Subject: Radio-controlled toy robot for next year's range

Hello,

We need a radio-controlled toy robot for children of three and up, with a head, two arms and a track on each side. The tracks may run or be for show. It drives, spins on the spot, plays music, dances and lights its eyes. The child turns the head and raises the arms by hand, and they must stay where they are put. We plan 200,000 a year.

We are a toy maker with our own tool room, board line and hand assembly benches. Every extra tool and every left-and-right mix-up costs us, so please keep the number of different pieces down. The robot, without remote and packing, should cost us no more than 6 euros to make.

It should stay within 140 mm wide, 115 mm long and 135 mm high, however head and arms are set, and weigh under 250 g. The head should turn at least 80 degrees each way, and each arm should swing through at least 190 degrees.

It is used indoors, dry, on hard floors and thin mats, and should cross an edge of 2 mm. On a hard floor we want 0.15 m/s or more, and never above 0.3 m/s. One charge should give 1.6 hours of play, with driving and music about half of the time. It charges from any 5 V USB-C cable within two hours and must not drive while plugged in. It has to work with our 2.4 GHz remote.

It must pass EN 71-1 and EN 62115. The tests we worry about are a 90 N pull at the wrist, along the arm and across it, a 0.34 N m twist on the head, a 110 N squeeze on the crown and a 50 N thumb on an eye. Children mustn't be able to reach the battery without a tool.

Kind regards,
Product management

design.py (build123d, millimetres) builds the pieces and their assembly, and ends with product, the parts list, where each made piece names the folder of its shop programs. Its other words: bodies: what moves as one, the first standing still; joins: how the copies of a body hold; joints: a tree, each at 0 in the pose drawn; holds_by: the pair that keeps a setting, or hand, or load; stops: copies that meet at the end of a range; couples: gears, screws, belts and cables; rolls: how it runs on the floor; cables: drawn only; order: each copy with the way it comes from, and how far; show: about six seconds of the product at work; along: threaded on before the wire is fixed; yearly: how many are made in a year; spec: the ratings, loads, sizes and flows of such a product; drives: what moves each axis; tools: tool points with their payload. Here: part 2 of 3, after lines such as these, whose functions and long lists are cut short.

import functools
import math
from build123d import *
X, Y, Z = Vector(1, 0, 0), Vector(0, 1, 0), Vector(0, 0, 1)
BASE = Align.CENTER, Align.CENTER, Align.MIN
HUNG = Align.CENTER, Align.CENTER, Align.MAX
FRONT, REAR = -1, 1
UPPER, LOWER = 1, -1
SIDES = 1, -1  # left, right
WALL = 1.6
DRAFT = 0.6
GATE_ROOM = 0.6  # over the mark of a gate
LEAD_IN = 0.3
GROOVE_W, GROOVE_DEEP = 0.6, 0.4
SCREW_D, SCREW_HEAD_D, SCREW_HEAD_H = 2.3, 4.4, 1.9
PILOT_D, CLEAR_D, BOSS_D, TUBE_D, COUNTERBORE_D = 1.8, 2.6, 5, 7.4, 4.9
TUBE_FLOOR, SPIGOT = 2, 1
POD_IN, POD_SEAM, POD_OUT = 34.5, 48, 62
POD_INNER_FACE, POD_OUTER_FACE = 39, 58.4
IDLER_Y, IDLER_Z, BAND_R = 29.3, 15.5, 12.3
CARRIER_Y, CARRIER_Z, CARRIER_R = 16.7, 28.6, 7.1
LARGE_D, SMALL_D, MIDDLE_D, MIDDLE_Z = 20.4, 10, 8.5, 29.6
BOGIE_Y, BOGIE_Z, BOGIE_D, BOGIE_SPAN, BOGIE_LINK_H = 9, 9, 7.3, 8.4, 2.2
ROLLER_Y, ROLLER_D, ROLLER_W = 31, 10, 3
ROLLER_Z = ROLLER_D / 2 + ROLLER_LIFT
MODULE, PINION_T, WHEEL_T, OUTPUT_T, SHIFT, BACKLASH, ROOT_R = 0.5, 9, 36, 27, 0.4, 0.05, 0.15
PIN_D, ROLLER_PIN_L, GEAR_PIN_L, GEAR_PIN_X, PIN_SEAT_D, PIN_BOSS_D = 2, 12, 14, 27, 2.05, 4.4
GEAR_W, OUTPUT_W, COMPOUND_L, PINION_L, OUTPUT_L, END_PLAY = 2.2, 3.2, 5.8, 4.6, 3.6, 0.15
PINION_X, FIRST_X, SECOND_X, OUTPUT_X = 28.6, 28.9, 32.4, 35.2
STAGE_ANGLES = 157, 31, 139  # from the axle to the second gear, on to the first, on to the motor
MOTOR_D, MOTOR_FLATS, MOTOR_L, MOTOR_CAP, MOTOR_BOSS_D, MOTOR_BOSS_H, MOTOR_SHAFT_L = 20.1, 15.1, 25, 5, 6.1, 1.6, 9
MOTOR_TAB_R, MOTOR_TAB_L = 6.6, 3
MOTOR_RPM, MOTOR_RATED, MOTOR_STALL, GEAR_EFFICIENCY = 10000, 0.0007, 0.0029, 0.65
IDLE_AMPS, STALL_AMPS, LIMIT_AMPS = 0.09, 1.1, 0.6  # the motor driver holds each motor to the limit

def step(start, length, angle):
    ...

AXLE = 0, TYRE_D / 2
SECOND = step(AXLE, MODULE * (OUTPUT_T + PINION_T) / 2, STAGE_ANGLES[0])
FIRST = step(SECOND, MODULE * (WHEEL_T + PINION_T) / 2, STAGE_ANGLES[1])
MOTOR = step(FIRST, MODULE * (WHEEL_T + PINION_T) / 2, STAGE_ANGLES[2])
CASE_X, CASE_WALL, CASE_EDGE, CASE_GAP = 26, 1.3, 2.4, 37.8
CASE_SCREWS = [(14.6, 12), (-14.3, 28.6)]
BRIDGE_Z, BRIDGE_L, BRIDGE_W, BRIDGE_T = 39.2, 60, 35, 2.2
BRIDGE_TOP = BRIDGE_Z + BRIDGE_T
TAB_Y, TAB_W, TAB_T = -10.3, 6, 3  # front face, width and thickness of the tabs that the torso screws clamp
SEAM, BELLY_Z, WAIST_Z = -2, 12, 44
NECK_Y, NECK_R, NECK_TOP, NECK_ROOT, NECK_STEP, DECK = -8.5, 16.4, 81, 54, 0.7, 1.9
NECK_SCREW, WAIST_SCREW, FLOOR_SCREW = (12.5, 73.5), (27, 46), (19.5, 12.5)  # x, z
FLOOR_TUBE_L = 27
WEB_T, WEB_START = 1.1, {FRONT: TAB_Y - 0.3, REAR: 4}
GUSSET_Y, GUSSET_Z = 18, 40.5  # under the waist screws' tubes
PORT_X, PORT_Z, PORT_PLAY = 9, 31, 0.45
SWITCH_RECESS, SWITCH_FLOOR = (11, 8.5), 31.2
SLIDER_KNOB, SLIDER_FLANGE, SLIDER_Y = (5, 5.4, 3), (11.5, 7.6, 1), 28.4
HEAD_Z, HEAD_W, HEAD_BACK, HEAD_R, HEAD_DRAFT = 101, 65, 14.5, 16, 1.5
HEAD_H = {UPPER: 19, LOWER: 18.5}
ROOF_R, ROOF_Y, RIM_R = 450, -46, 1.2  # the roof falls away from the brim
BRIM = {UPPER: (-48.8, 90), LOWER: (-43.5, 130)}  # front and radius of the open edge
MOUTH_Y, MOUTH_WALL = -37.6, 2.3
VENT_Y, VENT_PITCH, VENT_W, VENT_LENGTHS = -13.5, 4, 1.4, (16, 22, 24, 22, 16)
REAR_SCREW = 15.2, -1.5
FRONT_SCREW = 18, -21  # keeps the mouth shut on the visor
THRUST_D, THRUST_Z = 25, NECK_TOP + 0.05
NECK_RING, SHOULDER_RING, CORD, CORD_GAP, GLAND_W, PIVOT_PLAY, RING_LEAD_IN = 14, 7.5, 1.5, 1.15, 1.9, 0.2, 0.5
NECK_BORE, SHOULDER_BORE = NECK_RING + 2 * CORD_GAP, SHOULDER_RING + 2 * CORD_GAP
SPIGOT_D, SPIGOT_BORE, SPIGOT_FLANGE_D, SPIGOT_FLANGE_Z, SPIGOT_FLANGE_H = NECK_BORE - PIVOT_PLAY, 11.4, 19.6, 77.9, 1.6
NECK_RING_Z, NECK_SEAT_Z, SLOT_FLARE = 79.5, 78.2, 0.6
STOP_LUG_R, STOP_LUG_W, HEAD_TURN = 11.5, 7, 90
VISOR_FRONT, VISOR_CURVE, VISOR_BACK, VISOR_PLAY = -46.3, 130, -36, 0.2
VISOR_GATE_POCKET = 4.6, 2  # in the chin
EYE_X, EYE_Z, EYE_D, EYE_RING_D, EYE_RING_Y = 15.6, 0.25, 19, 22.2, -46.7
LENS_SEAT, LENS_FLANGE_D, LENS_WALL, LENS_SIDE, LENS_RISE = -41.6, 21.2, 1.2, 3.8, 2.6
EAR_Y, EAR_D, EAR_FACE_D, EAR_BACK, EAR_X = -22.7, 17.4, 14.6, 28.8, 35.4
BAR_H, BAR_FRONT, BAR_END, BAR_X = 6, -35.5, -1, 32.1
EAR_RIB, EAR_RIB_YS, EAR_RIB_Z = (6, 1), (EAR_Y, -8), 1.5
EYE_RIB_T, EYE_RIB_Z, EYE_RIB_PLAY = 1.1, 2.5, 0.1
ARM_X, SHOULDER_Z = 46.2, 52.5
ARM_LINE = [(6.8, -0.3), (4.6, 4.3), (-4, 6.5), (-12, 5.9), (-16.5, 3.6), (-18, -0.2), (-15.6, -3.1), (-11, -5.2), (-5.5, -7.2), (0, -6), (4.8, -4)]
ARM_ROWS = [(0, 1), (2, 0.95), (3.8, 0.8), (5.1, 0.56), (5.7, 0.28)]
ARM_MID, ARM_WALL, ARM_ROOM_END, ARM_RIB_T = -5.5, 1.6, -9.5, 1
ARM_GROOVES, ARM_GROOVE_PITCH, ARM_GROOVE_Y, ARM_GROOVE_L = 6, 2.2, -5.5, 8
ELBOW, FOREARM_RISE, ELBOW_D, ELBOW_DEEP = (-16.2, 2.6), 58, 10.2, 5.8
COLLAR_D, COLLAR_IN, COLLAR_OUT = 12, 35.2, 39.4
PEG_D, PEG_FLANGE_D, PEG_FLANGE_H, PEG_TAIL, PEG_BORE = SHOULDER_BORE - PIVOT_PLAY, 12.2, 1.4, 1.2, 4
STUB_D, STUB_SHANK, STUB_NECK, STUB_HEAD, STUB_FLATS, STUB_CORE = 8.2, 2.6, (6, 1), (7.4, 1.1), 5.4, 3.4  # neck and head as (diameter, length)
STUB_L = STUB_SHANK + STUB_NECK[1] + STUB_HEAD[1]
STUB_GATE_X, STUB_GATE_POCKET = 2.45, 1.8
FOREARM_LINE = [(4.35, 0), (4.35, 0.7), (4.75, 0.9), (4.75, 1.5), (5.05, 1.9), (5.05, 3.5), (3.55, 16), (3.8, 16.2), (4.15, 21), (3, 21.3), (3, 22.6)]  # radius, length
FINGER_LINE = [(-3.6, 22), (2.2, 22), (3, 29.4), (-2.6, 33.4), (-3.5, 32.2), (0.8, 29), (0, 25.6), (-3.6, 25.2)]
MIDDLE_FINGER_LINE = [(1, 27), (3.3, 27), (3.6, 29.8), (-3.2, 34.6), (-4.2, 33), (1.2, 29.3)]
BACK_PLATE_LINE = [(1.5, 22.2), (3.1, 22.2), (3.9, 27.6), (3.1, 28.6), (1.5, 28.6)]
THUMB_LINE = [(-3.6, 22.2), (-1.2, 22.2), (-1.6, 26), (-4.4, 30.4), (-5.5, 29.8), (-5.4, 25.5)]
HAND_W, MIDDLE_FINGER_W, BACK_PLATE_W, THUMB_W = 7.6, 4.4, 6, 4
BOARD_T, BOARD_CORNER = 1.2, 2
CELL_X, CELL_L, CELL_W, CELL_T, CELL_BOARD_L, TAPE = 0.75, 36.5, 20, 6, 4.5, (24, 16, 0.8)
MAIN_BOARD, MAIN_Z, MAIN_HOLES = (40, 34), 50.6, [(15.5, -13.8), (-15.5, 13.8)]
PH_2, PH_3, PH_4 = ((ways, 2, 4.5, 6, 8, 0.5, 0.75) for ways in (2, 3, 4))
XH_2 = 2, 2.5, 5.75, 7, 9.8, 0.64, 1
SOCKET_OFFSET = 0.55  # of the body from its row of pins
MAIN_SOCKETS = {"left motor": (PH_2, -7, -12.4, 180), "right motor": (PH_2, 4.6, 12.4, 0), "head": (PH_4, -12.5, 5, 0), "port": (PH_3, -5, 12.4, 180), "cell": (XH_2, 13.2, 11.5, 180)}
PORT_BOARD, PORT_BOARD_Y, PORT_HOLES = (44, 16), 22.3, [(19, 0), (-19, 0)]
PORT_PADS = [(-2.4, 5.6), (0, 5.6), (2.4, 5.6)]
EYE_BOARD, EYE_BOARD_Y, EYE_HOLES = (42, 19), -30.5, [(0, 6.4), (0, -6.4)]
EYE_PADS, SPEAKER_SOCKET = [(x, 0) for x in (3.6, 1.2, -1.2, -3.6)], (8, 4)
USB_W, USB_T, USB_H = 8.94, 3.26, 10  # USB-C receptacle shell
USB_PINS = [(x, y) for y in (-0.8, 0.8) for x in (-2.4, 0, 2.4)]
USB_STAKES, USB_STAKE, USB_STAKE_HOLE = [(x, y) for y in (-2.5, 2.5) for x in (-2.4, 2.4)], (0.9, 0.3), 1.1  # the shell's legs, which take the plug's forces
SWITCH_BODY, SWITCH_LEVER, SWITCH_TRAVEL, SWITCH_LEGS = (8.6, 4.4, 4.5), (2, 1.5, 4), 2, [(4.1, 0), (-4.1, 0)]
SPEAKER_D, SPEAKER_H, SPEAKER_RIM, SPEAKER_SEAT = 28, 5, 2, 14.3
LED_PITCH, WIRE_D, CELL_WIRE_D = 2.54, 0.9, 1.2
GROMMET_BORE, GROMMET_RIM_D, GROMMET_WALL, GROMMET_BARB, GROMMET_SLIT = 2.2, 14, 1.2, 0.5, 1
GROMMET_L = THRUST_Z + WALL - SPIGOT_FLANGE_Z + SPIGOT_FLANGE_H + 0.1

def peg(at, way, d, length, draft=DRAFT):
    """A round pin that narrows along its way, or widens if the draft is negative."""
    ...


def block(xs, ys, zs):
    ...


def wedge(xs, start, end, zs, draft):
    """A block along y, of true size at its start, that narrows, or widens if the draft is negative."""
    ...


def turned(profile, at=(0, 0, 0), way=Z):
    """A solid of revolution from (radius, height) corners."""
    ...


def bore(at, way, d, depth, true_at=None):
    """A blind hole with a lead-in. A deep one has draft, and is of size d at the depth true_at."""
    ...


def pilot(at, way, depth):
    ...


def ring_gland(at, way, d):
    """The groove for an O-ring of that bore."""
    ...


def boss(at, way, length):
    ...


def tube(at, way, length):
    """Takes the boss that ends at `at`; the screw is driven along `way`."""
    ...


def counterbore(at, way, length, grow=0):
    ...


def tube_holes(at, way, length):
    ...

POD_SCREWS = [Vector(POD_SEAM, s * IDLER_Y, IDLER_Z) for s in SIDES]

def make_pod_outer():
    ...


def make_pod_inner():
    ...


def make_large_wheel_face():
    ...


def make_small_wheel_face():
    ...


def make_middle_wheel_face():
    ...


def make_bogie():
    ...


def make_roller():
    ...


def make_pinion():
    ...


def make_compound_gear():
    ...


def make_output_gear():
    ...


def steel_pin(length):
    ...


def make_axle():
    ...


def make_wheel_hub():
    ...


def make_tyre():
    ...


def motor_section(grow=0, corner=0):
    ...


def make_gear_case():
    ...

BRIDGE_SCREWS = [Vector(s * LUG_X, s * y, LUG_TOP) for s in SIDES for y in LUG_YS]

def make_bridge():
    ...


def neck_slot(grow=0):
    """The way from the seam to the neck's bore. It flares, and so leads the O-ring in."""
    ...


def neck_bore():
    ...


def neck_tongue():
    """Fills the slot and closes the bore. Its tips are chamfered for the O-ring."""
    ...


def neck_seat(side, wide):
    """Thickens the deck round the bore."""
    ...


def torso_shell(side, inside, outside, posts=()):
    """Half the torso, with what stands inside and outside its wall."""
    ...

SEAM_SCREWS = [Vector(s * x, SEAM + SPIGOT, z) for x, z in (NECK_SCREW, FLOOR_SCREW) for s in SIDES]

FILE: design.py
WAIST_SCREWS = [Vector(s * WAIST_SCREW[0], TAB_Y + TAB_T, WAIST_SCREW[1]) for s in SIDES]
PORT_SCREWS = [Vector(x, PORT_BOARD_Y, PORT_Z) for x, _ in PORT_HOLES]


def make_torso_front():
    # Bosses, and the ribs that stop the head
    bosses = [boss(at, -Y, 40) for at in SEAM_SCREWS + [at - Y * TAB_T for at in WAIST_SCREWS]]
    stops = [wedge((s * (SPIGOT_FLANGE_D / 2 - 0.2), s * (STOP_LUG_R - 0.2)), NECK_Y - STOP_LUG_W / 2, -30, (NECK_SCREW[1], NECK_TOP), -DRAFT) for s in SIDES]
    under_floor = [peg((at.X, SEAM, at.Z), -Y, BOSS_D + 0.6, 10) for at in SEAM_SCREWS[2:]]
    with BuildPart() as front:
        add(torso_shell(FRONT, [*bosses, *stops, neck_seat(FRONT, SPIGOT_FLANGE_D + 0.8)], under_floor))
        add(neck_slot(), mode=Mode.SUBTRACT)
        add(neck_bore(), mode=Mode.SUBTRACT)
        add([peg(at, -Y, BOSS_D - 0.05, SPIGOT, 0) for at in SEAM_SCREWS])
        add([pilot(at, -Y, depth) for at, depth in zip(SEAM_SCREWS, (12, 12, 9, 9))], mode=Mode.SUBTRACT)
        add([pilot(at - Y * TAB_T, -Y, 17) for at in WAIST_SCREWS], mode=Mode.SUBTRACT)
    return front.part


def port_windows():
    with BuildPart() as windows:
        with BuildSketch(Plane.XZ.offset(-PORT_BOARD_Y - 4)):
            with Locations((-PORT_X, PORT_Z)):
                SlotOverall(USB_W + 2 * PORT_PLAY, USB_T + 2 * PORT_PLAY)
            with Locations((PORT_X, PORT_Z)):
                RectangleRounded(SLIDER_KNOB[0] + SWITCH_TRAVEL + 2 * PORT_PLAY + 0.3, SLIDER_KNOB[1] + 2 * PORT_PLAY, 0.4)
        extrude(amount=-10)
        with BuildSketch(Plane.XZ.offset(-SWITCH_FLOOR)):
            with Locations((PORT_X, PORT_Z)):
                RectangleRounded(*SWITCH_RECESS, 1)
        extrude(amount=-4)
    return windows.solids()


def make_torso_rear():
    # Screw tubes with their gussets, bosses of the port board and the slider's guide
    tubes = [tube(at, -Y, 45) for at in SEAM_SCREWS] + [peg(at, Y, TUBE_D - 0.2, 45, -DRAFT) for at in WAIST_SCREWS]
    gussets = [wedge((at.X - WEB_T / 2, at.X + WEB_T / 2), GUSSET_Y, 40, (GUSSET_Z, at.Z), -DRAFT) for at in WAIST_SCREWS]
    guide = block((PORT_X - 7, PORT_X + 7), (SLIDER_Y + SLIDER_FLANGE[2] + 0.2, 40), (PORT_Z - 5.2, PORT_Z + 5.2))
    under_floor = [peg((at.X, SEAM, at.Z), Y, TUBE_D + 0.8, FLOOR_TUBE_L) for at in SEAM_SCREWS[2:]]
    with BuildPart() as rear:
        add(torso_shell(REAR, [guide, neck_seat(REAR, NECK_BORE + 2 * SLOT_FLARE)], under_floor, [*tubes, *gussets, *[boss(at, Y, 15) for at in PORT_SCREWS]]))
        add([peg(at, Y, TUBE_D - 0.2, SEAM - at.Y, -DRAFT) for at in WAIST_SCREWS])
        add(neck_tongue())
        add(neck_bore(), mode=Mode.SUBTRACT)
        holes = [hole for at in SEAM_SCREWS for hole in tube_holes(at, -Y, 40)] + [hole for at in WAIST_SCREWS for hole in (counterbore(at, -Y, 40), peg(at, Y, CLEAR_D, 3, 0))]
        add([*holes, *port_windows(), *[pilot(at, Y, 7.4) for at in PORT_SCREWS]], mode=Mode.SUBTRACT)
    return rear.part


def make_switch_slider():
    with BuildPart() as slider:
        Box(*SLIDER_FLANGE, align=BASE)
        with BuildSketch(Plane.XY.offset(SLIDER_FLANGE[2])):
            RectangleRounded(*SLIDER_KNOB[:2], 0.6)
        extrude(amount=SLIDER_KNOB[2], taper=1)
        with Locations((0, 0, SLIDER_FLANGE[2] + SLIDER_KNOB[2])):
            with GridLocations(1.5, 0, 3, 1):
                Box(0.6, SLIDER_KNOB[1], 0.3, align=HUNG, mode=Mode.SUBTRACT)
        Box(SWITCH_LEVER[0] - 0.04, SWITCH_LEVER[1] - 0.04, PORT_BOARD_Y + SWITCH_BODY[2] + SWITCH_LEVER[2] - SLIDER_Y, align=BASE, mode=Mode.SUBTRACT)
    return slider.part


# Head

HEAD_SCREWS = [Vector(s * x, y, -SPIGOT) for x, y in (REAR_SCREW, FRONT_SCREW) for s in SIDES]
EYE_SCREWS = [Vector(x, EYE_BOARD_Y, z + EYE_Z) for x, z in EYE_HOLES]


def head_plan(inset):
    with BuildSketch() as plan:
        with Locations((0, HEAD_BACK - inset)):
            Rectangle(HEAD_W - 2 * inset, 75, align=(Align.CENTER, Align.MAX))
        fillet(plan.vertices().group_by(Axis.Y)[-1], HEAD_R + 1 - inset)
    return plan.sketch


@functools.cache
def head_body(half, inset=0):
    beyond = 4  # past the seam, so that the blend has room where the roof is low
    with BuildPart() as body:
        extrude(Pos(0, 0, -half * beyond) * head_plan(inset - beyond * math.tan(math.radians(HEAD_DRAFT))), half * (HEAD_H[half] - inset + beyond + (half == UPPER)), taper=HEAD_DRAFT)
        if half == UPPER:
            with Locations((0, ROOF_Y, HEAD_H[UPPER] - ROOF_R)):
                Cylinder(ROOF_R - inset, 2 * HEAD_W, rotation=(0, 90, 0), mode=Mode.INTERSECT)
        crown = body.faces().sort_by(Axis((0, 0, 0), Z * half))[-1]
        fillet(crown.edges().sort_by(Axis.Y)[1:], HEAD_R - inset)
        split(bisect_by=Plane((0, 0, 0), z_dir=Z * half))
    return body.part


def ear_openings():
    with BuildPart() as openings:
        with BuildSketch(Plane.YZ.offset(EAR_BACK)):
            with Locations((BAR_END - 30, 0)):
                SlotOverall(60, BAR_H + 0.2)
            with Locations((EAR_Y, 0)):
                Circle(EAR_D / 2 + 0.1)
        extrude(amount=8)
        mirror(about=Plane.YZ)
    return openings.solids()


def ear_ribs(half):
    """Stand behind the ears, so that a thumb can't push them in."""
    with BuildPart() as ribs:
        with BuildSketch(Plane.XY.offset(half * EAR_RIB_Z)):
            with Locations(*[(s * (EAR_BACK - 0.2 - EAR_RIB[0] / 2), y) for s in SIDES for y in EAR_RIB_YS]):
                Rectangle(*EAR_RIB)
        extrude(amount=half * HEAD_H[half], taper=-DRAFT)
    return ribs.solids()


def eye_ribs(half):
    """Run from the front screws to the back of the eye board, and take a push on an eye."""
    x, y = FRONT_SCREW
    face, lean = EYE_BOARD_Y + BOARD_T + EYE_RIB_PLAY, math.tan(math.radians(DRAFT))
    edge, root = EYE_BOARD[1] / 2, HEAD_H[half] + 1
    side_view = [(y - 1.5, EYE_RIB_Z), (face + 0.9, EYE_RIB_Z), (face + (edge - EYE_RIB_Z - 1.2) * lean, EYE_RIB_Z + 1.2), (face + (edge - root) * lean, root), (y - 1.5, root)]
    with BuildPart() as ribs:
        with BuildSketch(Plane.XY.offset(half * EYE_RIB_Z)):
            with Locations(*[(s * x, y) for s in SIDES]):
                Rectangle(EYE_RIB_T, 20)
        extrude(amount=half * HEAD_H[half], taper=-DRAFT)
        with BuildSketch(Plane.YZ):
            Polygon(*[(u, half * v) for u, v in side_view], align=None)
        extrude(amount=HEAD_W / 2, both=True, mode=Mode.INTERSECT)
    return ribs.solids()


def head_shell(half, inside):
    """Half the head. Its mouth is narrower than its room, and so holds the visor's flange."""
    front, curve = BRIM[half]
    stops = [block((s * 10 - 0.5, s * 10 + 0.5), (VISOR_BACK + 0.15, VISOR_BACK + 4), (half * (HEAD_H[half] - 3.6), half * 25)) for s in SIDES]
    room = head_body(half, WALL) & block((-40, 40), (MOUTH_Y, 20), (-25, 25))
    with BuildPart() as shell:
        add(head_body(half))
        with Locations((0, front + curve)):
            Cylinder(curve, 60, rotation=(0, 0, 90), mode=Mode.INTERSECT)
        fillet([edge for edge in shell.faces().sort_by(Axis.Y)[0].edges() if abs(edge.center().Z) > 0.1], RIM_R)
        add([head_body(half, MOUTH_WALL) & block((-40, 40), (-70, MOUTH_Y), (-25, 25)), room.cut(*inside, *stops, *ear_ribs(half), *eye_ribs(half))], mode=Mode.SUBTRACT)
        add(ear_openings(), mode=Mode.SUBTRACT)
    return shell.part


def make_head_top():
    roof = HEAD_H[UPPER] - WALL
    r = SPEAKER_D / 2
    seat = turned([(r - SPEAKER_RIM + 0.3, roof + 0.5), (r - SPEAKER_RIM + 0.4, SPEAKER_SEAT), (r + 0.1, SPEAKER_SEAT), (r + 0.2, SPEAKER_SEAT - 1.8), (r + 1.2, SPEAKER_SEAT - 1.8), (r + 1.3, roof + 0.5)], (0, VENT_Y, 0))
    with BuildPart() as top:
        add(head_shell(UPPER, [seat, *[boss(at, Z, 25) for at in HEAD_SCREWS]]))
        add([peg(at, Z, BOSS_D - 0.05, SPIGOT, 0) for at in HEAD_SCREWS])
        add([pilot(at, Z, 15.5) for at in HEAD_SCREWS], mode=Mode.SUBTRACT)
        with BuildSketch(Plane.XY.offset(SPEAKER_SEAT + 0.3)):
            for k, length in enumerate(VENT_LENGTHS):
                with Locations((0, VENT_Y + (k - 2) * VENT_PITCH)):
                    SlotOverall(length, VENT_W)
        extrude(amount=5, mode=Mode.SUBTRACT)
    return top.part


def make_head_bottom():
    floor, ring, under = -HEAD_H[LOWER], THRUST_Z - HEAD_Z, SPIGOT_FLANGE_Z - HEAD_Z
    r, flange, gland = SPIGOT_D / 2, SPIGOT_FLANGE_D / 2, NECK_RING_Z - HEAD_Z
    with BuildPart() as bottom:
        add(head_shell(LOWER, [tube(at, Z, 25) for at in HEAD_SCREWS]))
        # Pocket for the gate mark on the visor's flange
        with BuildSketch(Plane.XY.offset(floor + WALL + VISOR_PLAY - GATE_ROOM)):
            with Locations((0, MOUTH_Y + VISOR_GATE_POCKET[1] / 2)):
                SlotOverall(*VISOR_GATE_POCKET)
        extrude(amount=GATE_ROOM, mode=Mode.SUBTRACT)
        # Thrust ring; hollow spigot with its gland, flange and stop lug
        add(turned([(0, floor + 1.4), (THRUST_D / 2, floor + 1.4), (THRUST_D / 2, ring), (r, ring), (r, under), (flange - LEAD_IN, under), (flange, under - LEAD_IN),
                    (flange, under - SPIGOT_FLANGE_H + LEAD_IN), (flange - LEAD_IN, under - SPIGOT_FLANGE_H), (0, under - SPIGOT_FLANGE_H)], (0, NECK_Y, 0)))
        add(ring_gland((0, NECK_Y, gland), Z, NECK_RING), mode=Mode.SUBTRACT)
        add(block((-STOP_LUG_W / 2, STOP_LUG_W / 2), (NECK_Y, 20), (under - SPIGOT_FLANGE_H, under)) & peg((0, NECK_Y, floor), -Z, 2 * STOP_LUG_R, 10, 0))
        add(turned([(0, floor + 2 * WALL), (11.2, floor + 2 * WALL), (10.5, ring + WALL), (SPIGOT_BORE / 2 + 0.6, ring + WALL), (SPIGOT_BORE / 2, ring + 1),
                    (SPIGOT_BORE / 2 - 0.1, under - 3), (0, under - 3)], (0, NECK_Y, 0)), mode=Mode.SUBTRACT)
        for at in HEAD_SCREWS:
            add(tube_holes(at, Z, 20), mode=Mode.SUBTRACT)
    return bottom.part


def make_grommet():
    """A soft cup that snaps through the spigot; its floor grips the four wires. It is slit, and goes on the finished lead from the side."""
    r, hole, end, wall = SPIGOT_BORE / 2 - 0.15, GROMMET_BORE / 2, -GROMMET_L, GROMMET_WALL
    with BuildPart() as grommet:
        with BuildSketch(Plane.XZ):
            Polygon((hole, end - wall), (r - 0.2, end - wall), (r + GROMMET_BARB, end - 0.4), (r + GROMMET_BARB, end), (r, end), (r + 0.1, 0), (GROMMET_RIM_D / 2, 0), (GROMMET_RIM_D / 2, wall),
                    (r - wall + 0.1, wall), (r - wall, end + wall), (hole + LEAD_IN, end + wall), (hole, end + wall - LEAD_IN), align=None)
        revolve(axis=Axis.Z)
        add(block((-GROMMET_SLIT / 2, GROMMET_SLIT / 2), (0, GROMMET_RIM_D), (end - wall, wall)), mode=Mode.SUBTRACT)
    return grommet.part


def visor_outline(inset):
    """The outline of the head across its mouth, moved in by inset."""
    with BuildSketch() as outline:
        with Locations((0, EYE_Z)):
            RectangleRounded(HEAD_W - 0.2 - 2 * inset, sum(HEAD_H.values()) - 2 * inset, HEAD_R + 0.3 - inset)
    return outline.sketch


def visor_body(inset=0):
    with BuildPart() as body:
        with BuildSketch(Plane.XZ.offset(-VISOR_BACK)):
            add(visor_outline(MOUTH_WALL + VISOR_PLAY + inset))
        extrude(amount=12, taper=1)
        with Locations((0, VISOR_FRONT + VISOR_CURVE)):
            Cylinder(VISOR_CURVE - inset, 60, rotation=(0, 0, 90), mode=Mode.INTERSECT)
        fillet(body.faces().sort_by(Axis.Y)[0].edges(), WALL + 0.2 - inset)
    return body.part


def make_visor():
    eyes = [Vector(s * EYE_X, LENS_SEAT, EYE_Z) for s in SIDES]
    r, high = EYE_RING_D / 2, LENS_SEAT - EYE_RING_Y
    with BuildPart() as visor:
        add(visor_body())
        with BuildSketch(Plane.XZ.offset(-VISOR_BACK)):  # flange
            add(visor_outline(WALL + 0.2))
        extrude(amount=VISOR_BACK - MOUTH_Y - 0.15)
        with BuildSketch(Plane.XY):  # the stubs of the ear bars
            Polygon((BAR_X - 2.5, VISOR_BACK), (BAR_X - 2.5, -42), (BAR_X - 0.9, -42), (BAR_X - 0.1, -41), (BAR_X, VISOR_BACK), align=None)
            mirror(about=Plane.YZ)
        extrude(amount=BAR_H / 2 - 0.05, both=True)
        for at in eyes:
            add(turned([(0, 0), (r, 0), (r - 0.1, high - 0.4), (r - 0.5, high), (0, high)], at, -Y))
        seats = [peg(at, -Y, EYE_RING_D + 0.4, 6, -1) for at in eyes]
        add(visor_body(WALL).cut(*seats, *[boss(at, -Y, 20) for at in EYE_SCREWS]), mode=Mode.SUBTRACT)
        add([boss(at, -Y, EYE_BOARD_Y - VISOR_BACK) for at in EYE_SCREWS])
        add([bore(at, -Y, EYE_D, 8, high) for at in eyes] + [pilot(at, -Y, 13.5) for at in EYE_SCREWS], mode=Mode.SUBTRACT)
    return visor.part


def make_eye_lens():
    r, inner = EYE_D / 2 - 0.1, EYE_D / 2 - 0.1 - LENS_WALL
    with BuildPart() as lens:
        with BuildSketch(Plane.XZ):
            with BuildLine():
                side = Polyline((inner - 0.1, LENS_SIDE - 0.6), (inner, -1), (LENS_FLANGE_D / 2, -1), (LENS_FLANGE_D / 2, 0), (r, 0), (r - 0.1, LENS_SIDE))
                TangentArc((0, LENS_SIDE + LENS_RISE), side @ 1, tangent=(1, 0))
                TangentArc((0, LENS_SIDE + LENS_RISE - LENS_WALL), side @ 0, tangent=(1, 0))
                Line((0, LENS_SIDE + LENS_RISE), (0, LENS_SIDE + LENS_RISE - LENS_WALL))
            make_face()
        revolve(axis=Axis.Z)
    return lens.part


def make_reflector_cup():
    """Stands on the eye board round its lamp and presses the lens home."""
    high, mouth = EYE_BOARD_Y - LENS_SEAT - 1, EYE_D / 2 - LENS_WALL - 0.2
    with BuildPart() as cup:
        with BuildSketch(Plane.XZ):
            Polygon((3.1, 0), (4.2, 0), (4.3, 2), (mouth + 0.2, high - 1.1), (LENS_FLANGE_D / 2, high - 1.1), (LENS_FLANGE_D / 2, high), (mouth, high),
                    (mouth - 0.15, high + 0.8), (mouth - 1, high + 0.8), (mouth - 1.1, high - 1), (3.15, 2.4), align=None)
        revolve(axis=Axis.Z)
    return cup.part


def make_ear():
    """Disc and bar. The flanges on the bar lie behind the head's wall."""
    r, back = EAR_D / 2, Plane.YZ.offset(EAR_BACK)
    with BuildPart() as part:
        add(turned([(0, 0), (r, 0), (r - 0.1, EAR_X - EAR_BACK - 2.2), (EAR_FACE_D / 2, EAR_X - EAR_BACK - 0.2), (EAR_FACE_D / 2 - 0.6, EAR_X - EAR_BACK), (0, EAR_X - EAR_BACK)], (EAR_BACK, EAR_Y, 0), X))
        with BuildSketch(back):
            with Locations((BAR_END - 0.2 - 10, 0)):
                SlotOverall(20, BAR_H - 0.1)
            with Locations((BAR_FRONT, 0)):
                Rectangle(20, BAR_H - 0.1, align=(Align.MIN, Align.CENTER))
        extrude(amount=BAR_X - EAR_BACK, taper=1)
        with BuildSketch(back):
            with Locations((BAR_FRONT, 0)):
                Rectangle(BAR_END - 5 - BAR_FRONT, BAR_H + 2.6, align=(Align.MIN, Align.CENTER))
        extrude(amount=HEAD_W / 2 - WALL - 0.35 - EAR_BACK)
        add(turned([(0, 0), (r - 1.4, 0), (r - 1.5, EAR_X - EAR_BACK - 2.8), (EAR_FACE_D / 2 - 1, EAR_X - EAR_BACK - 1.4), (0, EAR_X - EAR_BACK - 1.4)], (EAR_BACK, EAR_Y, 0), X), mode=Mode.SUBTRACT)
        with BuildSketch(back):
            with Locations(((EAR_Y + r + BAR_END) / 2 - 0.6, 0)):
                SlotOverall(BAR_END - EAR_Y - r - 2, BAR_H - 2.8)
        extrude(amount=BAR_X - EAR_BACK - 1.4, mode=Mode.SUBTRACT)
    return part.part


# Arms

FOREARM_WAY = Vector(0, *step((0, 0), 1, 180 - FOREARM_RISE))
ELBOW_PLANE = Plane((0, *ELBOW), x_dir=X, z_dir=FOREARM_WAY)


@functools.cache
def arm_body(way, inset=0):
    """Half the upper arm, rising from its seam along x."""
    long, high, thick = 1 - inset / 12, 1 - inset / 6.5, 1 - inset / ARM_ROWS[-1][0]
    with BuildPart() as body:
        for x, share in ARM_ROWS:
            with BuildSketch(Plane.YZ.offset(way * x * thick)):
                with BuildLine():
                    Spline([(ARM_MID + (y - ARM_MID) * share * long, z * share * high) for y, z in ARM_LINE], periodic=True)
                make_face()
        loft()
    return body.part


def stub(play=0):
    """A round shank that takes the bending, and a flatted head that keys it and catches behind a rib of the shells."""
    r, neck_r, head_r = (d / 2 + play for d in (STUB_D, STUB_NECK[0], STUB_HEAD[0]))
    shank, head, end = -STUB_SHANK - play, STUB_HEAD[1] - STUB_L + play, -STUB_L - play
    with BuildPart() as part:
        add(turned([(0, shank), (neck_r, shank), (neck_r, head), (head_r, head), (head_r, end + 0.4), (head_r - 0.4, end), (0, end)]))
        Box(2 * STUB_D, STUB_FLATS + 2 * play, 20, mode=Mode.INTERSECT)
        Cylinder(r, -shank, align=HUNG)
    return part.part


def elbow_socket():
    return [ELBOW_PLANE * stub(0.05), ELBOW_PLANE * turned([(0, 0), (ELBOW_D / 2 - 0.2, 0), (ELBOW_D / 2 + 0.3, 0.9), (ELBOW_D / 2 + 0.35, 8), (0, 8)])]


def gate_pocket(grow=0):
    """Takes the gate mark on the end of the forearm's stub."""
    with BuildPart() as pocket:
        with BuildSketch(Plane.XY.offset(-STUB_L)):
            SlotCenterToCenter(2 * STUB_GATE_X, STUB_GATE_POCKET + 2 * grow)
        extrude(amount=-GATE_ROOM - grow)
    return ELBOW_PLANE * pocket.part


def elbow_cup():
    r = ELBOW_D / 2
    with BuildPart() as cup:
        with BuildSketch(Plane.XZ) as section:
            Polygon((0, 0), (0, -ELBOW_DEEP), (r - 0.2, -ELBOW_DEEP), (r, -1), (r, 0), align=None)
            fillet(section.vertices().group_by(Axis.Y)[0].sort_by(Axis.X)[-1], 2.4)
        revolve(axis=Axis.Z)
    return ELBOW_PLANE * cup.part


def arm_rib(way):
    """Ties the elbow to the shoulder against a sideways pull."""
    with BuildPart() as rib:
        with BuildSketch(Plane.YZ):
            Rectangle(1 - ARM_ROOM_END, ARM_RIB_T, align=(Align.MAX, Align.CENTER))
        extrude(amount=way * 6, taper=-DRAFT)
    return rib.part


def arm_shell(way, inside):
    with BuildPart() as shell:
        add([arm_body(way), elbow_cup() & block((0, way * 9), (-30, 0), (-15, 15))])
        add(arm_body(way, ARM_WALL).cut(block((-9, 9), (-30, ARM_ROOM_END), (-9, 9)), arm_rib(way), *inside), mode=Mode.SUBTRACT)
        add(elbow_socket(), mode=Mode.SUBTRACT)
    return shell.part


@functools.cache
def make_left_arm_outer():
    r = PEG_BORE / 2 - 0.03
    with BuildPart() as outer:
        add(arm_shell(1, [peg((0, 0, 0), X, 2 * r, 8, -1)]))
        add(turned([(0, 0), (r, 0), (r, 4 - LEAD_IN), (r - LEAD_IN, 4), (0, 4)], (0, 0, 0), -X))  # dowel
        add([peg((-4, 0, 0), X, PEG_BORE - 2, 7.8), gate_pocket()], mode=Mode.SUBTRACT)
        with BuildSketch(Plane.YZ.offset(2)):
            with Locations((ARM_GROOVE_Y, -0.3)):
                with GridLocations(ARM_GROOVE_PITCH, 0, ARM_GROOVES, 1):
                    Rectangle(GROOVE_W, ARM_GROOVE_L)
        grooves = extrude(amount=5, mode=Mode.PRIVATE)
        add([groove - arm_body(1, GROOVE_DEEP) for groove in grooves.solids()], mode=Mode.SUBTRACT)
    return outer.part


# From the arm's seam: thrust face, flange, middle of the gland, and end of the peg
PEG_ROOT, PEG_FLANGE = ARM_X - COLLAR_OUT - END_PLAY, ARM_X - COLLAR_IN + END_PLAY
PEG_GLAND = PEG_FLANGE + PEG_FLANGE_H + GLAND_W / 2
PEG_END = PEG_GLAND + GLAND_W / 2 + PEG_TAIL


@functools.cache
def make_left_arm_inner():
    r, flange, thrust, back = PEG_D / 2, PEG_FLANGE_D / 2, COLLAR_D / 2 - 0.4, PEG_FLANGE + PEG_FLANGE_H
    with BuildPart() as inner:
        add(arm_shell(-1, [peg((0, 0, 0), -X, PEG_BORE + 2.2, 8, -1)]))
        # Peg: it runs in the collar and in the bulkhead, with its flange between them
        add(turned([(0, 2), (thrust, 2), (thrust, PEG_ROOT - LEAD_IN), (thrust - LEAD_IN, PEG_ROOT), (r, PEG_ROOT), (r, PEG_FLANGE), (flange - LEAD_IN, PEG_FLANGE),
                    (flange, PEG_FLANGE + LEAD_IN), (flange, back - LEAD_IN), (flange - LEAD_IN, back), (r, back), (r, PEG_END - LEAD_IN), (r - LEAD_IN, PEG_END), (0, PEG_END)], (0, 0, 0), -X))
        add([ring_gland((-PEG_GLAND, 0, 0), X, SHOULDER_RING), bore((0, 0, 0), -X, PEG_BORE, PEG_END - WALL, 4)], mode=Mode.SUBTRACT)
    return inner.part


def make_right_arm_outer():
    return mirror(make_left_arm_outer(), Plane.YZ)


def make_right_arm_inner():
    return mirror(make_left_arm_inner(), Plane.YZ)


def forearm_core():
    return peg((0, 0, -STUB_L), Z, STUB_CORE, STUB_L + FINGER_LINE[0][1] + 1.5, 1.2)

def make_forearm():
    with BuildPart() as forearm:
        with BuildSketch(Plane.XZ):
            Polygon((0, 0), *FOREARM_LINE, (0, FOREARM_LINE[-1][1]), align=None)
        revolve(axis=Axis.Z)
        for line, wide in ((FINGER_LINE, HAND_W), (MIDDLE_FINGER_LINE, MIDDLE_FINGER_W), (BACK_PLATE_LINE, BACK_PLATE_W), (THUMB_LINE, THUMB_W)):
            with BuildSketch(Plane.XZ) as outline:
                Polygon(*line, align=None)
                fillet(outline.vertices(), 0.45)
            extrude(amount=wide / 2, both=True, taper=1)
        add(stub())
        add(forearm_core(), mode=Mode.SUBTRACT)
    return forearm.part


# Circuit boards

SWITCH_PINS = [(k * SWITCH_TRAVEL, 0) for k in (-1, 0, 1)]
LED_PINS = [(s * LED_PITCH / 2, 0) for s in (-1, 1)]
LEAD_HOLE = 0.9


def placed(points, x, y, turn=0):
    return [tuple(Vector(u, v).rotate(Axis.Z, turn) + Vector(x, y))[:2] for u, v in points]


def pin_row(kind):
    ways, pitch = kind[:2]
    return [((k - (ways - 1) / 2) * pitch, 0) for k in range(ways)]


def socket_holes(name):
    kind, *spot = MAIN_SOCKETS[name]
    return placed(pin_row(kind), *spot)


def bare_board(size, *holes):
    """holes: (diameter, places)."""
    with BuildPart() as board:
        with BuildSketch():
            RectangleRounded(*size, BOARD_CORNER)
            for d, places in holes:
                with Locations(*places):
                    Circle(d / 2, mode=Mode.SUBTRACT)
        extrude(amount=BOARD_T)
    return board.part


def make_main_board():
    return bare_board(MAIN_BOARD, (CLEAR_D, MAIN_HOLES), *[(kind[-1], socket_holes(name)) for name, (kind, *_) in MAIN_SOCKETS.items()])


def make_port_board():
    leads = placed(USB_PINS, PORT_X, 0) + placed(SWITCH_PINS + SWITCH_LEGS, -PORT_X, 0) + PORT_PADS
    return bare_board(PORT_BOARD, (CLEAR_D, PORT_HOLES), (LEAD_HOLE, leads), (USB_STAKE_HOLE, placed(USB_STAKES, PORT_X, 0)))


def make_eye_board():
    leads = [p for s in SIDES for p in placed(LED_PINS, s * EYE_X, 0)] + EYE_PADS
    return bare_board(EYE_BOARD, (CLEAR_D, EYE_HOLES), (LEAD_HOLE, leads), (PH_2[-1], placed(pin_row(PH_2), *SPEAKER_SOCKET)))


# Bought parts

def screw(length):
    r, head = SCREW_D / 2, SCREW_HEAD_D / 2
    with BuildPart() as part:
        with BuildSketch(Plane.XZ):
            Polygon((0, -length), (0.25, -length), (r, 0.8 * SCREW_D - length), (r, 0), (head, 0), (head, 1.1), (1.45, SCREW_HEAD_H), (0, SCREW_HEAD_H), align=None)
        revolve(axis=Axis.Z)
        with Locations((0, 0, SCREW_HEAD_H)):
            for turn in (0, 90):
                Box(2.3, 0.5, 1, rotation=(0, 0, turn), align=HUNG, mode=Mode.SUBTRACT)
    return part.part


def make_motor():
    with BuildPart() as motor:
        extrude(motor_section(), MOTOR_CAP - MOTOR_L)
        fillet(motor.faces().sort_by(Axis.Z)[-1].edges(), 0.9)
        extrude(Plane.XY.offset(MOTOR_CAP - MOTOR_L) * motor_section(-0.5), -MOTOR_CAP)
        Cylinder(MOTOR_BOSS_D / 2, MOTOR_BOSS_H, align=BASE)
        Cylinder(PIN_D / 2 + 0.02, 2 * MOTOR_BOSS_H + 2, mode=Mode.SUBTRACT)
        with Locations((0, 0, -MOTOR_L)):
            Cylinder(MOTOR_BOSS_D / 2, MOTOR_TAB_L / 2, align=HUNG)
            with Locations(*[(0, s * MOTOR_TAB_R) for s in SIDES]):
                Box(2, 0.4, MOTOR_TAB_L, align=HUNG)
    return motor.part


def make_motor_shaft():
    with BuildPart() as shaft:
        with Locations((0, 0, MOTOR_SHAFT_L)):
            Cylinder(PIN_D / 2, MOTOR_SHAFT_L + MOTOR_BOSS_H + 0.9, align=HUNG)
        chamfer(shaft.edges().group_by(Axis.Z)[-1], 0.2)
    return shaft.part


def make_cell():
    with BuildPart() as cell:
        add(block((-CELL_L / 2, CELL_L / 2 - CELL_BOARD_L), (-CELL_W / 2, CELL_W / 2), (0, CELL_T)))
        fillet(cell.edges().filter_by(Axis.X), 0.3 * CELL_T)
        add(block((CELL_L / 2 - CELL_BOARD_L, CELL_L / 2), (0.75 - CELL_W / 2, CELL_W / 2 - 0.75), (0.8, 2.3)))  # protection board, on which the leads lie
    return cell.part


def o_ring(bore_d):
    with BuildPart() as ring:
        Torus((bore_d + CORD) / 2, CORD / 2)
    return ring.part


def make_foam_tape():
    with BuildPart() as tape:
        Box(*TAPE, align=BASE)
    return tape.part


def make_speaker():
    r = SPEAKER_D / 2
    with BuildPart() as speaker:
        with BuildSketch(Plane.XZ):
            Polygon((0, -SPEAKER_H), (6.75, -SPEAKER_H), (6.75, -3.1), (11.4, -3.1), (11.8, -1.1), (r, -1.1), (r, 0), (r - SPEAKER_RIM, 0), (r - SPEAKER_RIM, -0.4), (9.3, -0.4), (4.9, -1.8), (2.5, -0.9), (0, -0.6), align=None)
        revolve(axis=Axis.Z)
        add(block((-2.6, 2.6), (7, 10.6), (-3.8, -3.1)))  # solder terminals
    return speaker.part


def make_led():
    with BuildPart() as led:
        Cylinder(2.9, 1, align=BASE)
        Cylinder(2.5, 8.6, align=BASE)
        fillet(led.edges().group_by(Axis.Z)[-1], 2.4)
        with Locations(*LED_PINS):
            Box(0.5, 0.5, 2.5, align=HUNG)
    return led.part


def make_switch():
    with BuildPart() as body:
        Box(*SWITCH_BODY, align=BASE)
        with Locations((0, 0, SWITCH_BODY[2])):
            Box(SWITCH_LEVER[0] + SWITCH_TRAVEL, SWITCH_LEVER[1] + 0.2, 2, mode=Mode.SUBTRACT)
        with Locations(*SWITCH_PINS, *SWITCH_LEGS):
            Box(0.4, 0.6, 2.5, align=HUNG)
    return body.part


def make_switch_lever():
    with BuildPart() as lever:
        with Locations((0, 0, SWITCH_BODY[2] - 0.95)):
            Box(*SWITCH_LEVER[:2], SWITCH_LEVER[2] + 0.95, align=BASE)
    return lever.part


def make_usb_socket():
    with BuildPart() as socket:
        with BuildSketch():
            SlotOverall(USB_W, USB_T)
        extrude(amount=USB_H)
        with BuildSketch(Plane.XY.offset(USB_H)):
            SlotOverall(8.34, 2.56)  # USB-C mouth
        extrude(amount=-6.2, mode=Mode.SUBTRACT)
        Box(6.69, 0.7, USB_H - 1.7, align=BASE)
        with Locations(*USB_PINS):
            Box(0.5, 0.3, 2.2, align=HUNG)
        wide, thick = USB_STAKE
        for x, y in USB_STAKES:
            with Locations((x, y, 0)):
                Box(wide, thick, 2.2, align=HUNG)
            add(block((x - wide, x + wide), (y / 2, y + math.copysign(thick / 2, y)), (0, thick)))
    return socket.part


def plug_outline(kind, grow=0):
    ways, pitch, depth = kind[:3]
    with BuildSketch() as outline:
        with Locations((0, -SOCKET_OFFSET)):
            Rectangle(pitch * (ways + 0.35) + 2 * grow, depth - 1.5 + 2 * grow)
        with Locations((0, depth / 2 - 0.75 - SOCKET_OFFSET)):
            Rectangle(1.6 + 2 * grow, 1.5 + 2 * grow)  # key
    return outline.sketch


def socket(kind):
    ways, pitch, depth, high, _, pin, _ = kind
    with BuildPart() as part:
        with Locations((0, -SOCKET_OFFSET)):
            Box(pitch * (ways + 0.95), depth, high, align=BASE)
        extrude(Plane.XY.offset(1.5) * plug_outline(kind), high, mode=Mode.SUBTRACT)
        with Locations(*pin_row(kind)):  # cropped after soldering
            Box(pin, pin, BOARD_T + 1, align=HUNG)
    return part.part


def plug(kind):
    ways, pitch, depth, _, high = kind[:5]
    with BuildPart() as part:
        extrude(Plane.XY.offset(1.5) * plug_outline(kind, 0.02), high - 1.5)
        with Locations((0, -SOCKET_OFFSET, high)):
            Box(pitch * (ways + 0.9), depth - 1.5, 0.8, align=HUNG)
        with Locations(*[(x, y, high) for x, y in pin_row(kind)]):
            Cylinder(0.3 * pitch, 2, align=HUNG, mode=Mode.SUBTRACT)
    return part.part


# Places

UNITS = [Rot(0, 0, 0), Rot(0, 0, 180)]  # the left and the right drive unit
HEAD = Pos(0, 0, HEAD_Z)
SHOULDERS = [Pos(s * ARM_X, SEAM, SHOULDER_Z) for s in SIDES]
MAIN = Pos(0, 0, MAIN_Z)
PORT = Plane((0, PORT_BOARD_Y - BOARD_T, PORT_Z), x_dir=-X, z_dir=Y).location
EYES = HEAD * Plane((0, EYE_BOARD_Y + BOARD_T, EYE_Z), x_dir=X, z_dir=-Y).location
SOCKETS = {name: MAIN * Pos(x, y, BOARD_T) * Rot(0, 0, turn) for name, (_, x, y, turn) in MAIN_SOCKETS.items()}
SOCKETS["speaker"] = EYES * Pos(*SPEAKER_SOCKET) * Rot(0, 180, 0)
TWO_WAY = "left motor", "right motor", "speaker"


def across(x, y, z, turn=0):
    """A place in the left drive unit whose axis points outward."""
    return Plane.YZ.offset(x).location * Pos(y, z, 0) * Rot(0, 0, turn)


def driven(seat, way):
    return Plane(seat, z_dir=-way).location


def meshed(turn, teeth, toward, other):
    """How a gear stands that meshes with one turned so."""
    return toward + 180 + 180 / other - (turn - toward) * teeth / other


SECOND_TURN = meshed(0, OUTPUT_T, STAGE_ANGLES[0], PINION_T)
FIRST_TURN = meshed(SECOND_TURN, WHEEL_T, STAGE_ANGLES[1], PINION_T)
PINION_TURN = meshed(FIRST_TURN, WHEEL_T, STAGE_ANGLES[2], PINION_T)

if __name__ == "__main__":
    pod_outer, pod_inner, gear_case, roller, axle = make_pod_outer(), make_pod_inner(), make_gear_case(), make_roller(), make_axle()
    roller_pin, gear_pin = steel_pin(ROLLER_PIN_L), steel_pin(GEAR_PIN_L)
    large_face, small_face, middle_face, bogie = make_large_wheel_face(), make_small_wheel_face(), make_middle_wheel_face(), make_bogie()
    pinion, compound_gear, output_gear, wheel_hub, tyre = make_pinion(), make_compound_gear(), make_output_gear(), make_wheel_hub(), make_tyre()
    motor, motor_shaft, eye_lens, reflector_cup, led, forearm = make_motor(), make_motor_shaft(), make_eye_lens(), make_reflector_cup(), make_led(), make_forearm()
    shoulder_ring, ear_piece, screw_8, screw_12, socket_2, plug_2 = o_ring(SHOULDER_RING), make_ear(), screw(8), screw(12), socket(PH_2), plug(PH_2)
    assembly = Compound(children=[
        Pos() * make_torso_front(),  # Torso front-1
        Pos() * make_torso_rear(),  # Torso rear-1
        Pos() * make_bridge(),  # Bridge-1
        *[unit * pod_outer for unit in UNITS],  # Pod outer
        *[unit * pod_inner for unit in UNITS],  # Pod inner
        *[unit * gear_case for unit in UNITS],  # Gear case
        *[unit * across(POD_OUTER_FACE, s * IDLER_Y, IDLER_Z) * large_face for unit in UNITS for s in SIDES],  # Large wheel face
        *[unit * across(POD_OUTER_FACE, s * CARRIER_Y, CARRIER_Z) * small_face for unit in UNITS for s in SIDES],  # Small wheel face
        *[unit * across(POD_OUTER_FACE, 0, MIDDLE_Z) * middle_face for unit in UNITS],  # Middle wheel face
        *[unit * across(POD_OUTER_FACE, s * BOGIE_Y, BOGIE_Z) * bogie for unit in UNITS for s in SIDES],  # Bogie
        *[unit * across(POD_SEAM, s * ROLLER_Y, ROLLER_Z) * roller for unit in UNITS for s in SIDES],  # Roller
        *[unit * across(POD_SEAM - ROLLER_PIN_L / 2, s * ROLLER_Y, ROLLER_Z) * roller_pin for unit in UNITS for s in SIDES],  # Roller pin
        *[unit * across(GEAR_PIN_X, *spot) * gear_pin for unit in UNITS for spot in (FIRST, SECOND)],  # Gear pin
        *[unit * across(CASE_X, *MOTOR) * motor for unit in UNITS],  # Motor
        *[unit * across(CASE_X, *MOTOR) * motor_shaft for unit in UNITS],  # Motor shaft
        *[unit * across(PINION_X, *MOTOR, PINION_TURN) * pinion for unit in UNITS],  # Pinion
        *[unit * spot * compound_gear for unit in UNITS for spot in (across(FIRST_X, *FIRST, FIRST_TURN), across(SECOND_X, *SECOND, SECOND_TURN))],  # Compound gear
        *[unit * across(OUTPUT_X, *AXLE) * output_gear for unit in UNITS],  # Output gear
        *[unit * across(OUTPUT_X, *AXLE) * axle for unit in UNITS],  # Axle
        *[unit * across(POD_SEAM, *AXLE) * wheel_hub for unit in UNITS],  # Wheel hub
        *[unit * across(POD_SEAM, *AXLE) * tyre for unit in UNITS],  # Tyre
        HEAD * make_head_top(),  # Head top-1
        HEAD * make_head_bottom(),  # Head bottom-1
        HEAD * make_visor(),  # Visor-1
        *[HEAD * Rot(0, turn, 0) * ear_piece for turn in (0, 180)],  # Ear
        *[EYES * Pos(s * EYE_X, 0, BOARD_T + EYE_BOARD_Y - LENS_SEAT) * eye_lens for s in SIDES],  # Eye lens
        *[EYES * Pos(s * EYE_X, 0, BOARD_T) * reflector_cup for s in SIDES],  # Reflector cup
        *[EYES * Pos(s * EYE_X, 0, BOARD_T) * led for s in SIDES],  # LED
        EYES * make_eye_board(),  # Eye board-1
        HEAD * Pos(0, VENT_Y, SPEAKER_SEAT) * make_speaker(),  # Speaker-1
        Pos(0, NECK_Y, THRUST_Z + WALL) * make_grommet(),  # Grommet-1
        Pos(0, NECK_Y, NECK_RING_Z) * o_ring(NECK_RING),  # Neck ring-1
        *[across(s * (ARM_X - PEG_GLAND), SEAM, SHOULDER_Z) * shoulder_ring for s in SIDES],  # Shoulder ring
        SHOULDERS[0] * make_left_arm_outer(),  # Left arm outer-1
        SHOULDERS[0] * make_left_arm_inner(),  # Left arm inner-1
        SHOULDERS[1] * make_right_arm_outer(),  # Right arm outer-1
        SHOULDERS[1] * make_right_arm_inner(),  # Right arm inner-1
        *[shoulder * ELBOW_PLANE.location * turn * forearm for shoulder, turn in zip(SHOULDERS, UNITS)],  # Forearm
        Pos(CELL_X - CELL_BOARD_L / 2, 0, BRIDGE_TOP) * make_foam_tape(),  # Foam tape-1
        Pos(CELL_X, 0, BRIDGE_TOP + TAPE[2]) * make_cell(),  # Cell-1
        MAIN * make_main_board(),  # Main board-1
        *[SOCKETS[name] * socket_2 for name in TWO_WAY],  # Two-way socket
        *[SOCKETS[name] * plug_2 for name in TWO_WAY],  # Two-way plug
        SOCKETS["head"] * socket(PH_4),  # Four-way socket-1
        SOCKETS["head"] * plug(PH_4),  # Four-way plug-1
        SOCKETS["port"] * socket(PH_3),  # Three-way socket-1
        SOCKETS["port"] * plug(PH_3),  # Three-way plug-1
        SOCKETS["cell"] * socket(XH_2),  # Supply socket-1
        SOCKETS["cell"] * plug(XH_2),  # Supply plug-1
        PORT * make_port_board(),  # Port board-1
        PORT * Pos(PORT_X, 0, BOARD_T) * make_usb_socket(),  # USB socket-1
        PORT * Pos(-PORT_X, 0, BOARD_T) * make_switch(),  # Switch-1
        PORT * Pos(-PORT_X - SWITCH_TRAVEL / 2, 0, BOARD_T) * make_switch_lever(),  # Switch lever-1
        PORT * Pos(-PORT_X - SWITCH_TRAVEL / 2, 0, BOARD_T + SLIDER_Y - PORT_BOARD_Y) * make_switch_slider(),  # Switch slider-1
        *[unit * driven((POD_INNER_FACE + WALL, y, z), -X) * screw_8 for unit in UNITS for y, z in CASE_SCREWS],  # Case screw
        *[unit * driven(at - X * TUBE_FLOOR, X) * screw_8 for unit in UNITS for at in POD_SCREWS],  # Pod screw
        *[driven(at + Z * TUBE_FLOOR, -Z) * screw_8 for at in BRIDGE_SCREWS],  # Bridge screw
        *[HEAD * driven(at - Z * TUBE_FLOOR, Z) * screw_8 for at in HEAD_SCREWS],  # Head screw
        *[driven(at + Y * TUBE_FLOOR, -Y) * screw_8 for at in SEAM_SCREWS],  # Torso screw
        *[driven(at + Y * TUBE_FLOOR, -Y) * screw_12 for at in WAIST_SCREWS],  # Waist screw
        *[board * Pos(x, y, BOARD_T) * screw_8 for board, holes in ((MAIN, MAIN_HOLES), (PORT * Pos(0, 0, BOARD_T) * Rot(180, 0, 0), PORT_HOLES), (EYES * Pos(0, 0, BOARD_T) * Rot(180, 0, 0), EYE_HOLES)) for x, y in holes],  # Board screw
    ])


# Wiring

BEND = 3.3  # radius of a bend, in wire diameters
RED, BLACK, WHITE, BLUE, YELLOW = (f"{colour} pvc" for colour in ("red", "black", "white", "blue", "yellow"))
SLANT = Vector(*step((0, 0), 1, 35))  # the wires at the board's long edges loop aside, under the sloping walls
# Service loops. The port lead is 110 long and lies folded behind the boards: (x, y, z, heading)
PORT_LOOP = [(-6.5, 26.9, 37, -X), (-15.5, 25.6, 38.5, -X), (-19, 24.8, 42, Z), (-15.5, 24, 45.5, X), (15.5, 22.4, 45.5, X), (19, 21.6, 49, Z), (15.5, 20.8, 52.5, -X)]
NECK_LOOP, NECK_LOOP_R = Vector(-5, -10, 64.5), 6.5
SPEAKER_LOOP, SPEAKER_LOOP_R = Vector(6, 1, HEAD_Z - 2), 7


def plug_pins(name):
    kind = MAIN_SOCKETS[name][0] if name in MAIN_SOCKETS else PH_2
    return [(SOCKETS[name] * Pos(x, y, kind[4])).position for x, y in pin_row(kind)]


def over_into(pin, out, d=WIRE_D):
    """The last bend of a wire that climbs past the main board's edge and drops into its plug."""
    r = BEND * d
    return [("frame", pin + out * 2 * r, Z), ("frame", pin + out * r + Z * r, -out), ("frame", pin, -Z)]


def wire(finish, *way, d=WIRE_D):
    return {"d": d, "finish": finish, "through": [[body, list(Vector(at)), list(Vector(heading).normalized())] for body, at, heading in way]}


def motor_wires(s, socket_name):
    wires = []
    for pin, up, finish in zip(plug_pins(socket_name), (-1, 1), (RED, BLACK)):
        x, z = -s * (7 + up), MOTOR[1] + up * MOTOR_TAB_R
        tab = Vector(s * (CASE_X - MOTOR_L - MOTOR_TAB_L), s * MOTOR[0], z)
        edge = -s * (BRIDGE_W / 2 + 1)
        wires.append(wire(finish, ("frame", tab, -X * s), ("frame", (x, s * (MOTOR[0] - 5), z + 0.3 - up * 0.3), (0, -s, 0.3 - up * 0.3)), ("frame", (x, edge, BRIDGE_Z + 0.8), Z),
                          ("frame", (x, edge, MAIN_Z - 1), Z), *over_into(pin, Vector(SLANT.X, -s * SLANT.Y))))
    return wires


def cell_wire(finish, lead, pin):
    edge = MAIN_BOARD[0] / 2 + 2
    return wire(finish, ("frame", lead, X), ("frame", (edge - 4.8, lead.Y, lead.Z), X), ("frame", (edge, lead.Y, MAIN_Z - 0.5), Z), *over_into(pin, SLANT.cross(Z), CELL_WIRE_D), d=CELL_WIRE_D)


def port_wire(finish, lead, pin, lane):
    *_, (_, y, z, _) = PORT_LOOP
    return wire(finish, ("frame", lead, Y), *[("frame", (u, v + lane, w), heading) for u, v, w, heading in PORT_LOOP], ("frame", (pin.X + 3, y + lane, z + lane / 2), -X),
                *over_into(pin, Vector(-SLANT.X, SLANT.Y)))


def neck_wire(finish, pin, lead, lane, u, v):
    """From the plug, round a slack loop that lets the head turn, up through the grommet to the eye board."""
    r, bend, grommet = NECK_LOOP_R + lane, BEND * WIRE_D + 0.5, Vector(u * WIRE_D / 2, NECK_Y + v * WIRE_D / 2)
    return wire(finish, ("frame", pin, Z), ("frame", pin + (Z - Y) * bend, -Y), ("frame", NECK_LOOP - X * r, -Y), ("frame", NECK_LOOP + Z - Y * r, X), ("frame", NECK_LOOP + Vector(r, -1.5, 3.5), (0, 3, 3)),
                ("head", grommet + Z * (THRUST_Z + WALL - GROMMET_L - GROMMET_WALL - 0.3), Z), ("head", grommet + Z * (NECK_TOP + 5), Z),
                ("head", (0.7 * lead.X, NECK_Y - 4.5, lead.Z - 4), Z - Y), ("head", lead, -Y))


def speaker_wire(finish, lead, pin):
    """Long enough to lay the crown beside the head."""
    hub, r = SPEAKER_LOOP + X * lead.X, SPEAKER_LOOP_R
    return wire(finish, ("head", lead, -Z), ("head", hub + Z * r - X * 3, Y), ("head", hub + Y * r, -Z), ("head", hub - Z * r + X, -Y), ("head", (pin.X, hub.Y - 1.6 * r, hub.Z), Z - Y), ("head", pin, -Y))


CELL_LEADS = [Vector(CELL_X + CELL_L / 2 - CELL_BOARD_L, y, BRIDGE_TOP + TAPE[2] + CELL_T / 2) for y in (1, -1)]
EYE_LEADS = [Vector(x, EYE_BOARD_Y + BOARD_T, HEAD_Z + EYE_Z + z) for x, z in EYE_PADS]
SPEAKER_LEADS = [Vector(x, VENT_Y + 8.8, HEAD_Z + SPEAKER_SEAT - 3.8) for x in (1.3, -1.3)]
PORT_LEADS = [Vector(-x, PORT_BOARD_Y, PORT_Z + z) for x, z in PORT_PADS]


def pair(names):
    return [f"{name}-{k}" for name in names for k in (1, 2)]


def put(*names, by=None, travel=25):
    return {"put": list(names)} if by is None else {"put": list(names), "from": list(by), "travel": travel}


def two(name, n):
    """The two copies of a piece that belong to drive unit n."""
    return f"{name}-{2 * n - 1}", f"{name}-{2 * n}"


def drive_unit_steps(side, n, out):
    trim = [*two("Large wheel face", n), *two("Small wheel face", n), f"Middle wheel face-{n}", *two("Bogie", n)]
    first, second = two("Compound gear", n)
    return [
        {"group": f"{side} wheel", "steps": [put(f"Wheel hub-{n}"), put(f"Tyre-{n}", by=out, travel=10), put(f"Axle-{n}", by=-out)]},
        {"group": f"{side} gears", "steps": [put(f"Gear case-{n}"), put(*two("Gear pin", n), by=out, travel=15), put(first, by=out, travel=15), put(second, by=out, travel=15)]},
        {"group": f"{side} cover", "steps": [put(f"Pod outer-{n}"), put(*trim, by=out, travel=10)]},
        {"group": f"{side} motor", "steps": [put(f"Motor-{n}", f"Motor shaft-{n}"), put(f"Pinion-{n}", by=out, travel=10)]},
        {"group": f"{side} unit", "steps": [
            put(f"Pod inner-{n}"), put(f"@{side} wheel", by=out), put(f"Output gear-{n}", by=-out, travel=10), put(f"@{side} gears", by=-out), put(*two("Case screw", n), by=out),
            put(*two("Roller pin", n), by=out, travel=12), put(*two("Roller", n), by=out, travel=12), put(f"@{side} cover", by=out), put(*two("Pod screw", n), by=-out), put(f"@{side} motor", by=-out)]},
        {"group": f"{side} arm", "steps": [put(f"{side.title()} arm inner-1"), put(f"Forearm-{n}", by=out, travel=15), put(f"{side.title()} arm outer-1", by=out, travel=15),
                                            put(f"Shoulder ring-{n}", by=-out, travel=6)]},
    ]


def moulded(name, finish, material="ABS"):
    return {name: {"folder": name.lower().replace(" ", "_"), "material": material, "finish": finish}}


HANDED = [("left", 1, X), ("right", 2, -X)]
ROLLERS = [(f"{side} {end} roller", two("Roller", n)[k], [out.X * POD_SEAM, out.X * s * ROLLER_Y, ROLLER_Z])
           for side, n, out in HANDED for k, s in enumerate(SIDES) for end in ["rear" if s * out.X > 0 else "front"]]
HEAD_SCREW_COPIES = [*two("Head screw", 1), *two("Head screw", 2)]
CONNECTORS = [*pair(["Two-way {}"]), "Four-way {}-1", "Three-way {}-1", "Supply {}-1"]  # on the main board
SOCKET_COPIES, PLUG_COPIES = ([name.format(part) for name in CONNECTORS] for part in ("socket", "plug"))
CLAW = Vector(0, *ELBOW) + FOREARM_WAY * THUMB_LINE[3][1]  # from the shoulder
WRIST = Vector(ARM_X, SEAM + ELBOW[0], SHOULDER_Z + ELBOW[1]) + FOREARM_WAY * FINGER_LINE[0][1]
MOTOR_NAME = f"small brushed DC motor 130, 3.7 V, {MOTOR_RPM} rpm, {IDLE_AMPS} A idle, {STALL_AMPS} A stalled, knurled shaft, with 100 nF across its terminals"
SWITCH_NAME = "slide switch SPDT, 8.6 x 4.4, 2 mm travel, lever 4, 12 V 0.1 A"
SHELL, DARK, SILVER = "white plastic", "black plastic", "#e2e4e8 paint"

product = {
    "name": "Radio-controlled toy robot on dummy tracks",
    "yearly": 200000,
    "pieces": {
        **{k: v for name in ("Torso front", "Torso rear", "Head top", "Head bottom", "Switch slider") for k, v in moulded(name, SHELL).items()},
        **{k: v for name in ("Pod outer", "Pod inner", "Gear case", "Wheel hub", "Visor", "Ear") for k, v in moulded(name, DARK).items()},
        **{k: v for name in ("Bridge", "Left arm outer", "Left arm inner", "Right arm outer", "Right arm inner", "Forearm")
           for k, v in moulded(name, DARK, "PC/ABS").items()},  # they carry the pull at the wrist
        **{k: v for name in ("Large wheel face", "Small wheel face", "Middle wheel face", "Bogie") for k, v in moulded(name, SILVER).items()},
        **moulded("Eye lens", "#2030ff clear", "PC"),
        **moulded("Reflector cup", "#1420e8 plastic"),  # tinted like the lens
        **moulded("Roller", DARK, "acetal (POM)"),
        **moulded("Pinion", "#f2efe2 plastic", "PA6"),
        **moulded("Compound gear", SHELL, "acetal (POM)"),
        **moulded("Output gear", "#f2efe2 plastic", "PA6"),
        **moulded("Tyre", "black rubber", "TPE"),
        **moulded("Grommet", "black rubber", "TPE"),
        "Axle": {"folder": "axle", "material": "cold-heading steel C10C", "finish": "nickel steel"},
        **{name: {"folder": name.lower().replace(" ", "_"), "material": "FR4", "finish": "green plastic"} for name in ("Main board", "Port board", "Eye board")},
        "Motor": {"bought": MOTOR_NAME, "material": "steel", "finish": "zinc steel", "grams": 16.6},
        "Motor shaft": {"bought": MOTOR_NAME, "material": "steel", "finish": "steel", "grams": 0.27},
        "Cell": {"bought": "lithium polymer pouch cell 602035, 3.7 V, 400 mAh, 10 C, with leads and a protection board that cuts off at 4 A and by its own thermistor", "material": "foil pouch, lithium polymer", "finish": "silver foil", "grams": 9.2},
        "Neck ring": {"bought": f"ORING {NECK_RING}x{CORD}", "material": "silicone"},  # 50 Shore A: about 55 mN m
        "Shoulder ring": {"bought": f"ORING {SHOULDER_RING}x{CORD}"},  # nitrile, 70 Shore A: about 35 mN m
        "Foam tape": {"bought": "double-sided foam tape 24 x 16 x 0.8", "material": "foam", "finish": "white foam", "grams": 0.1},
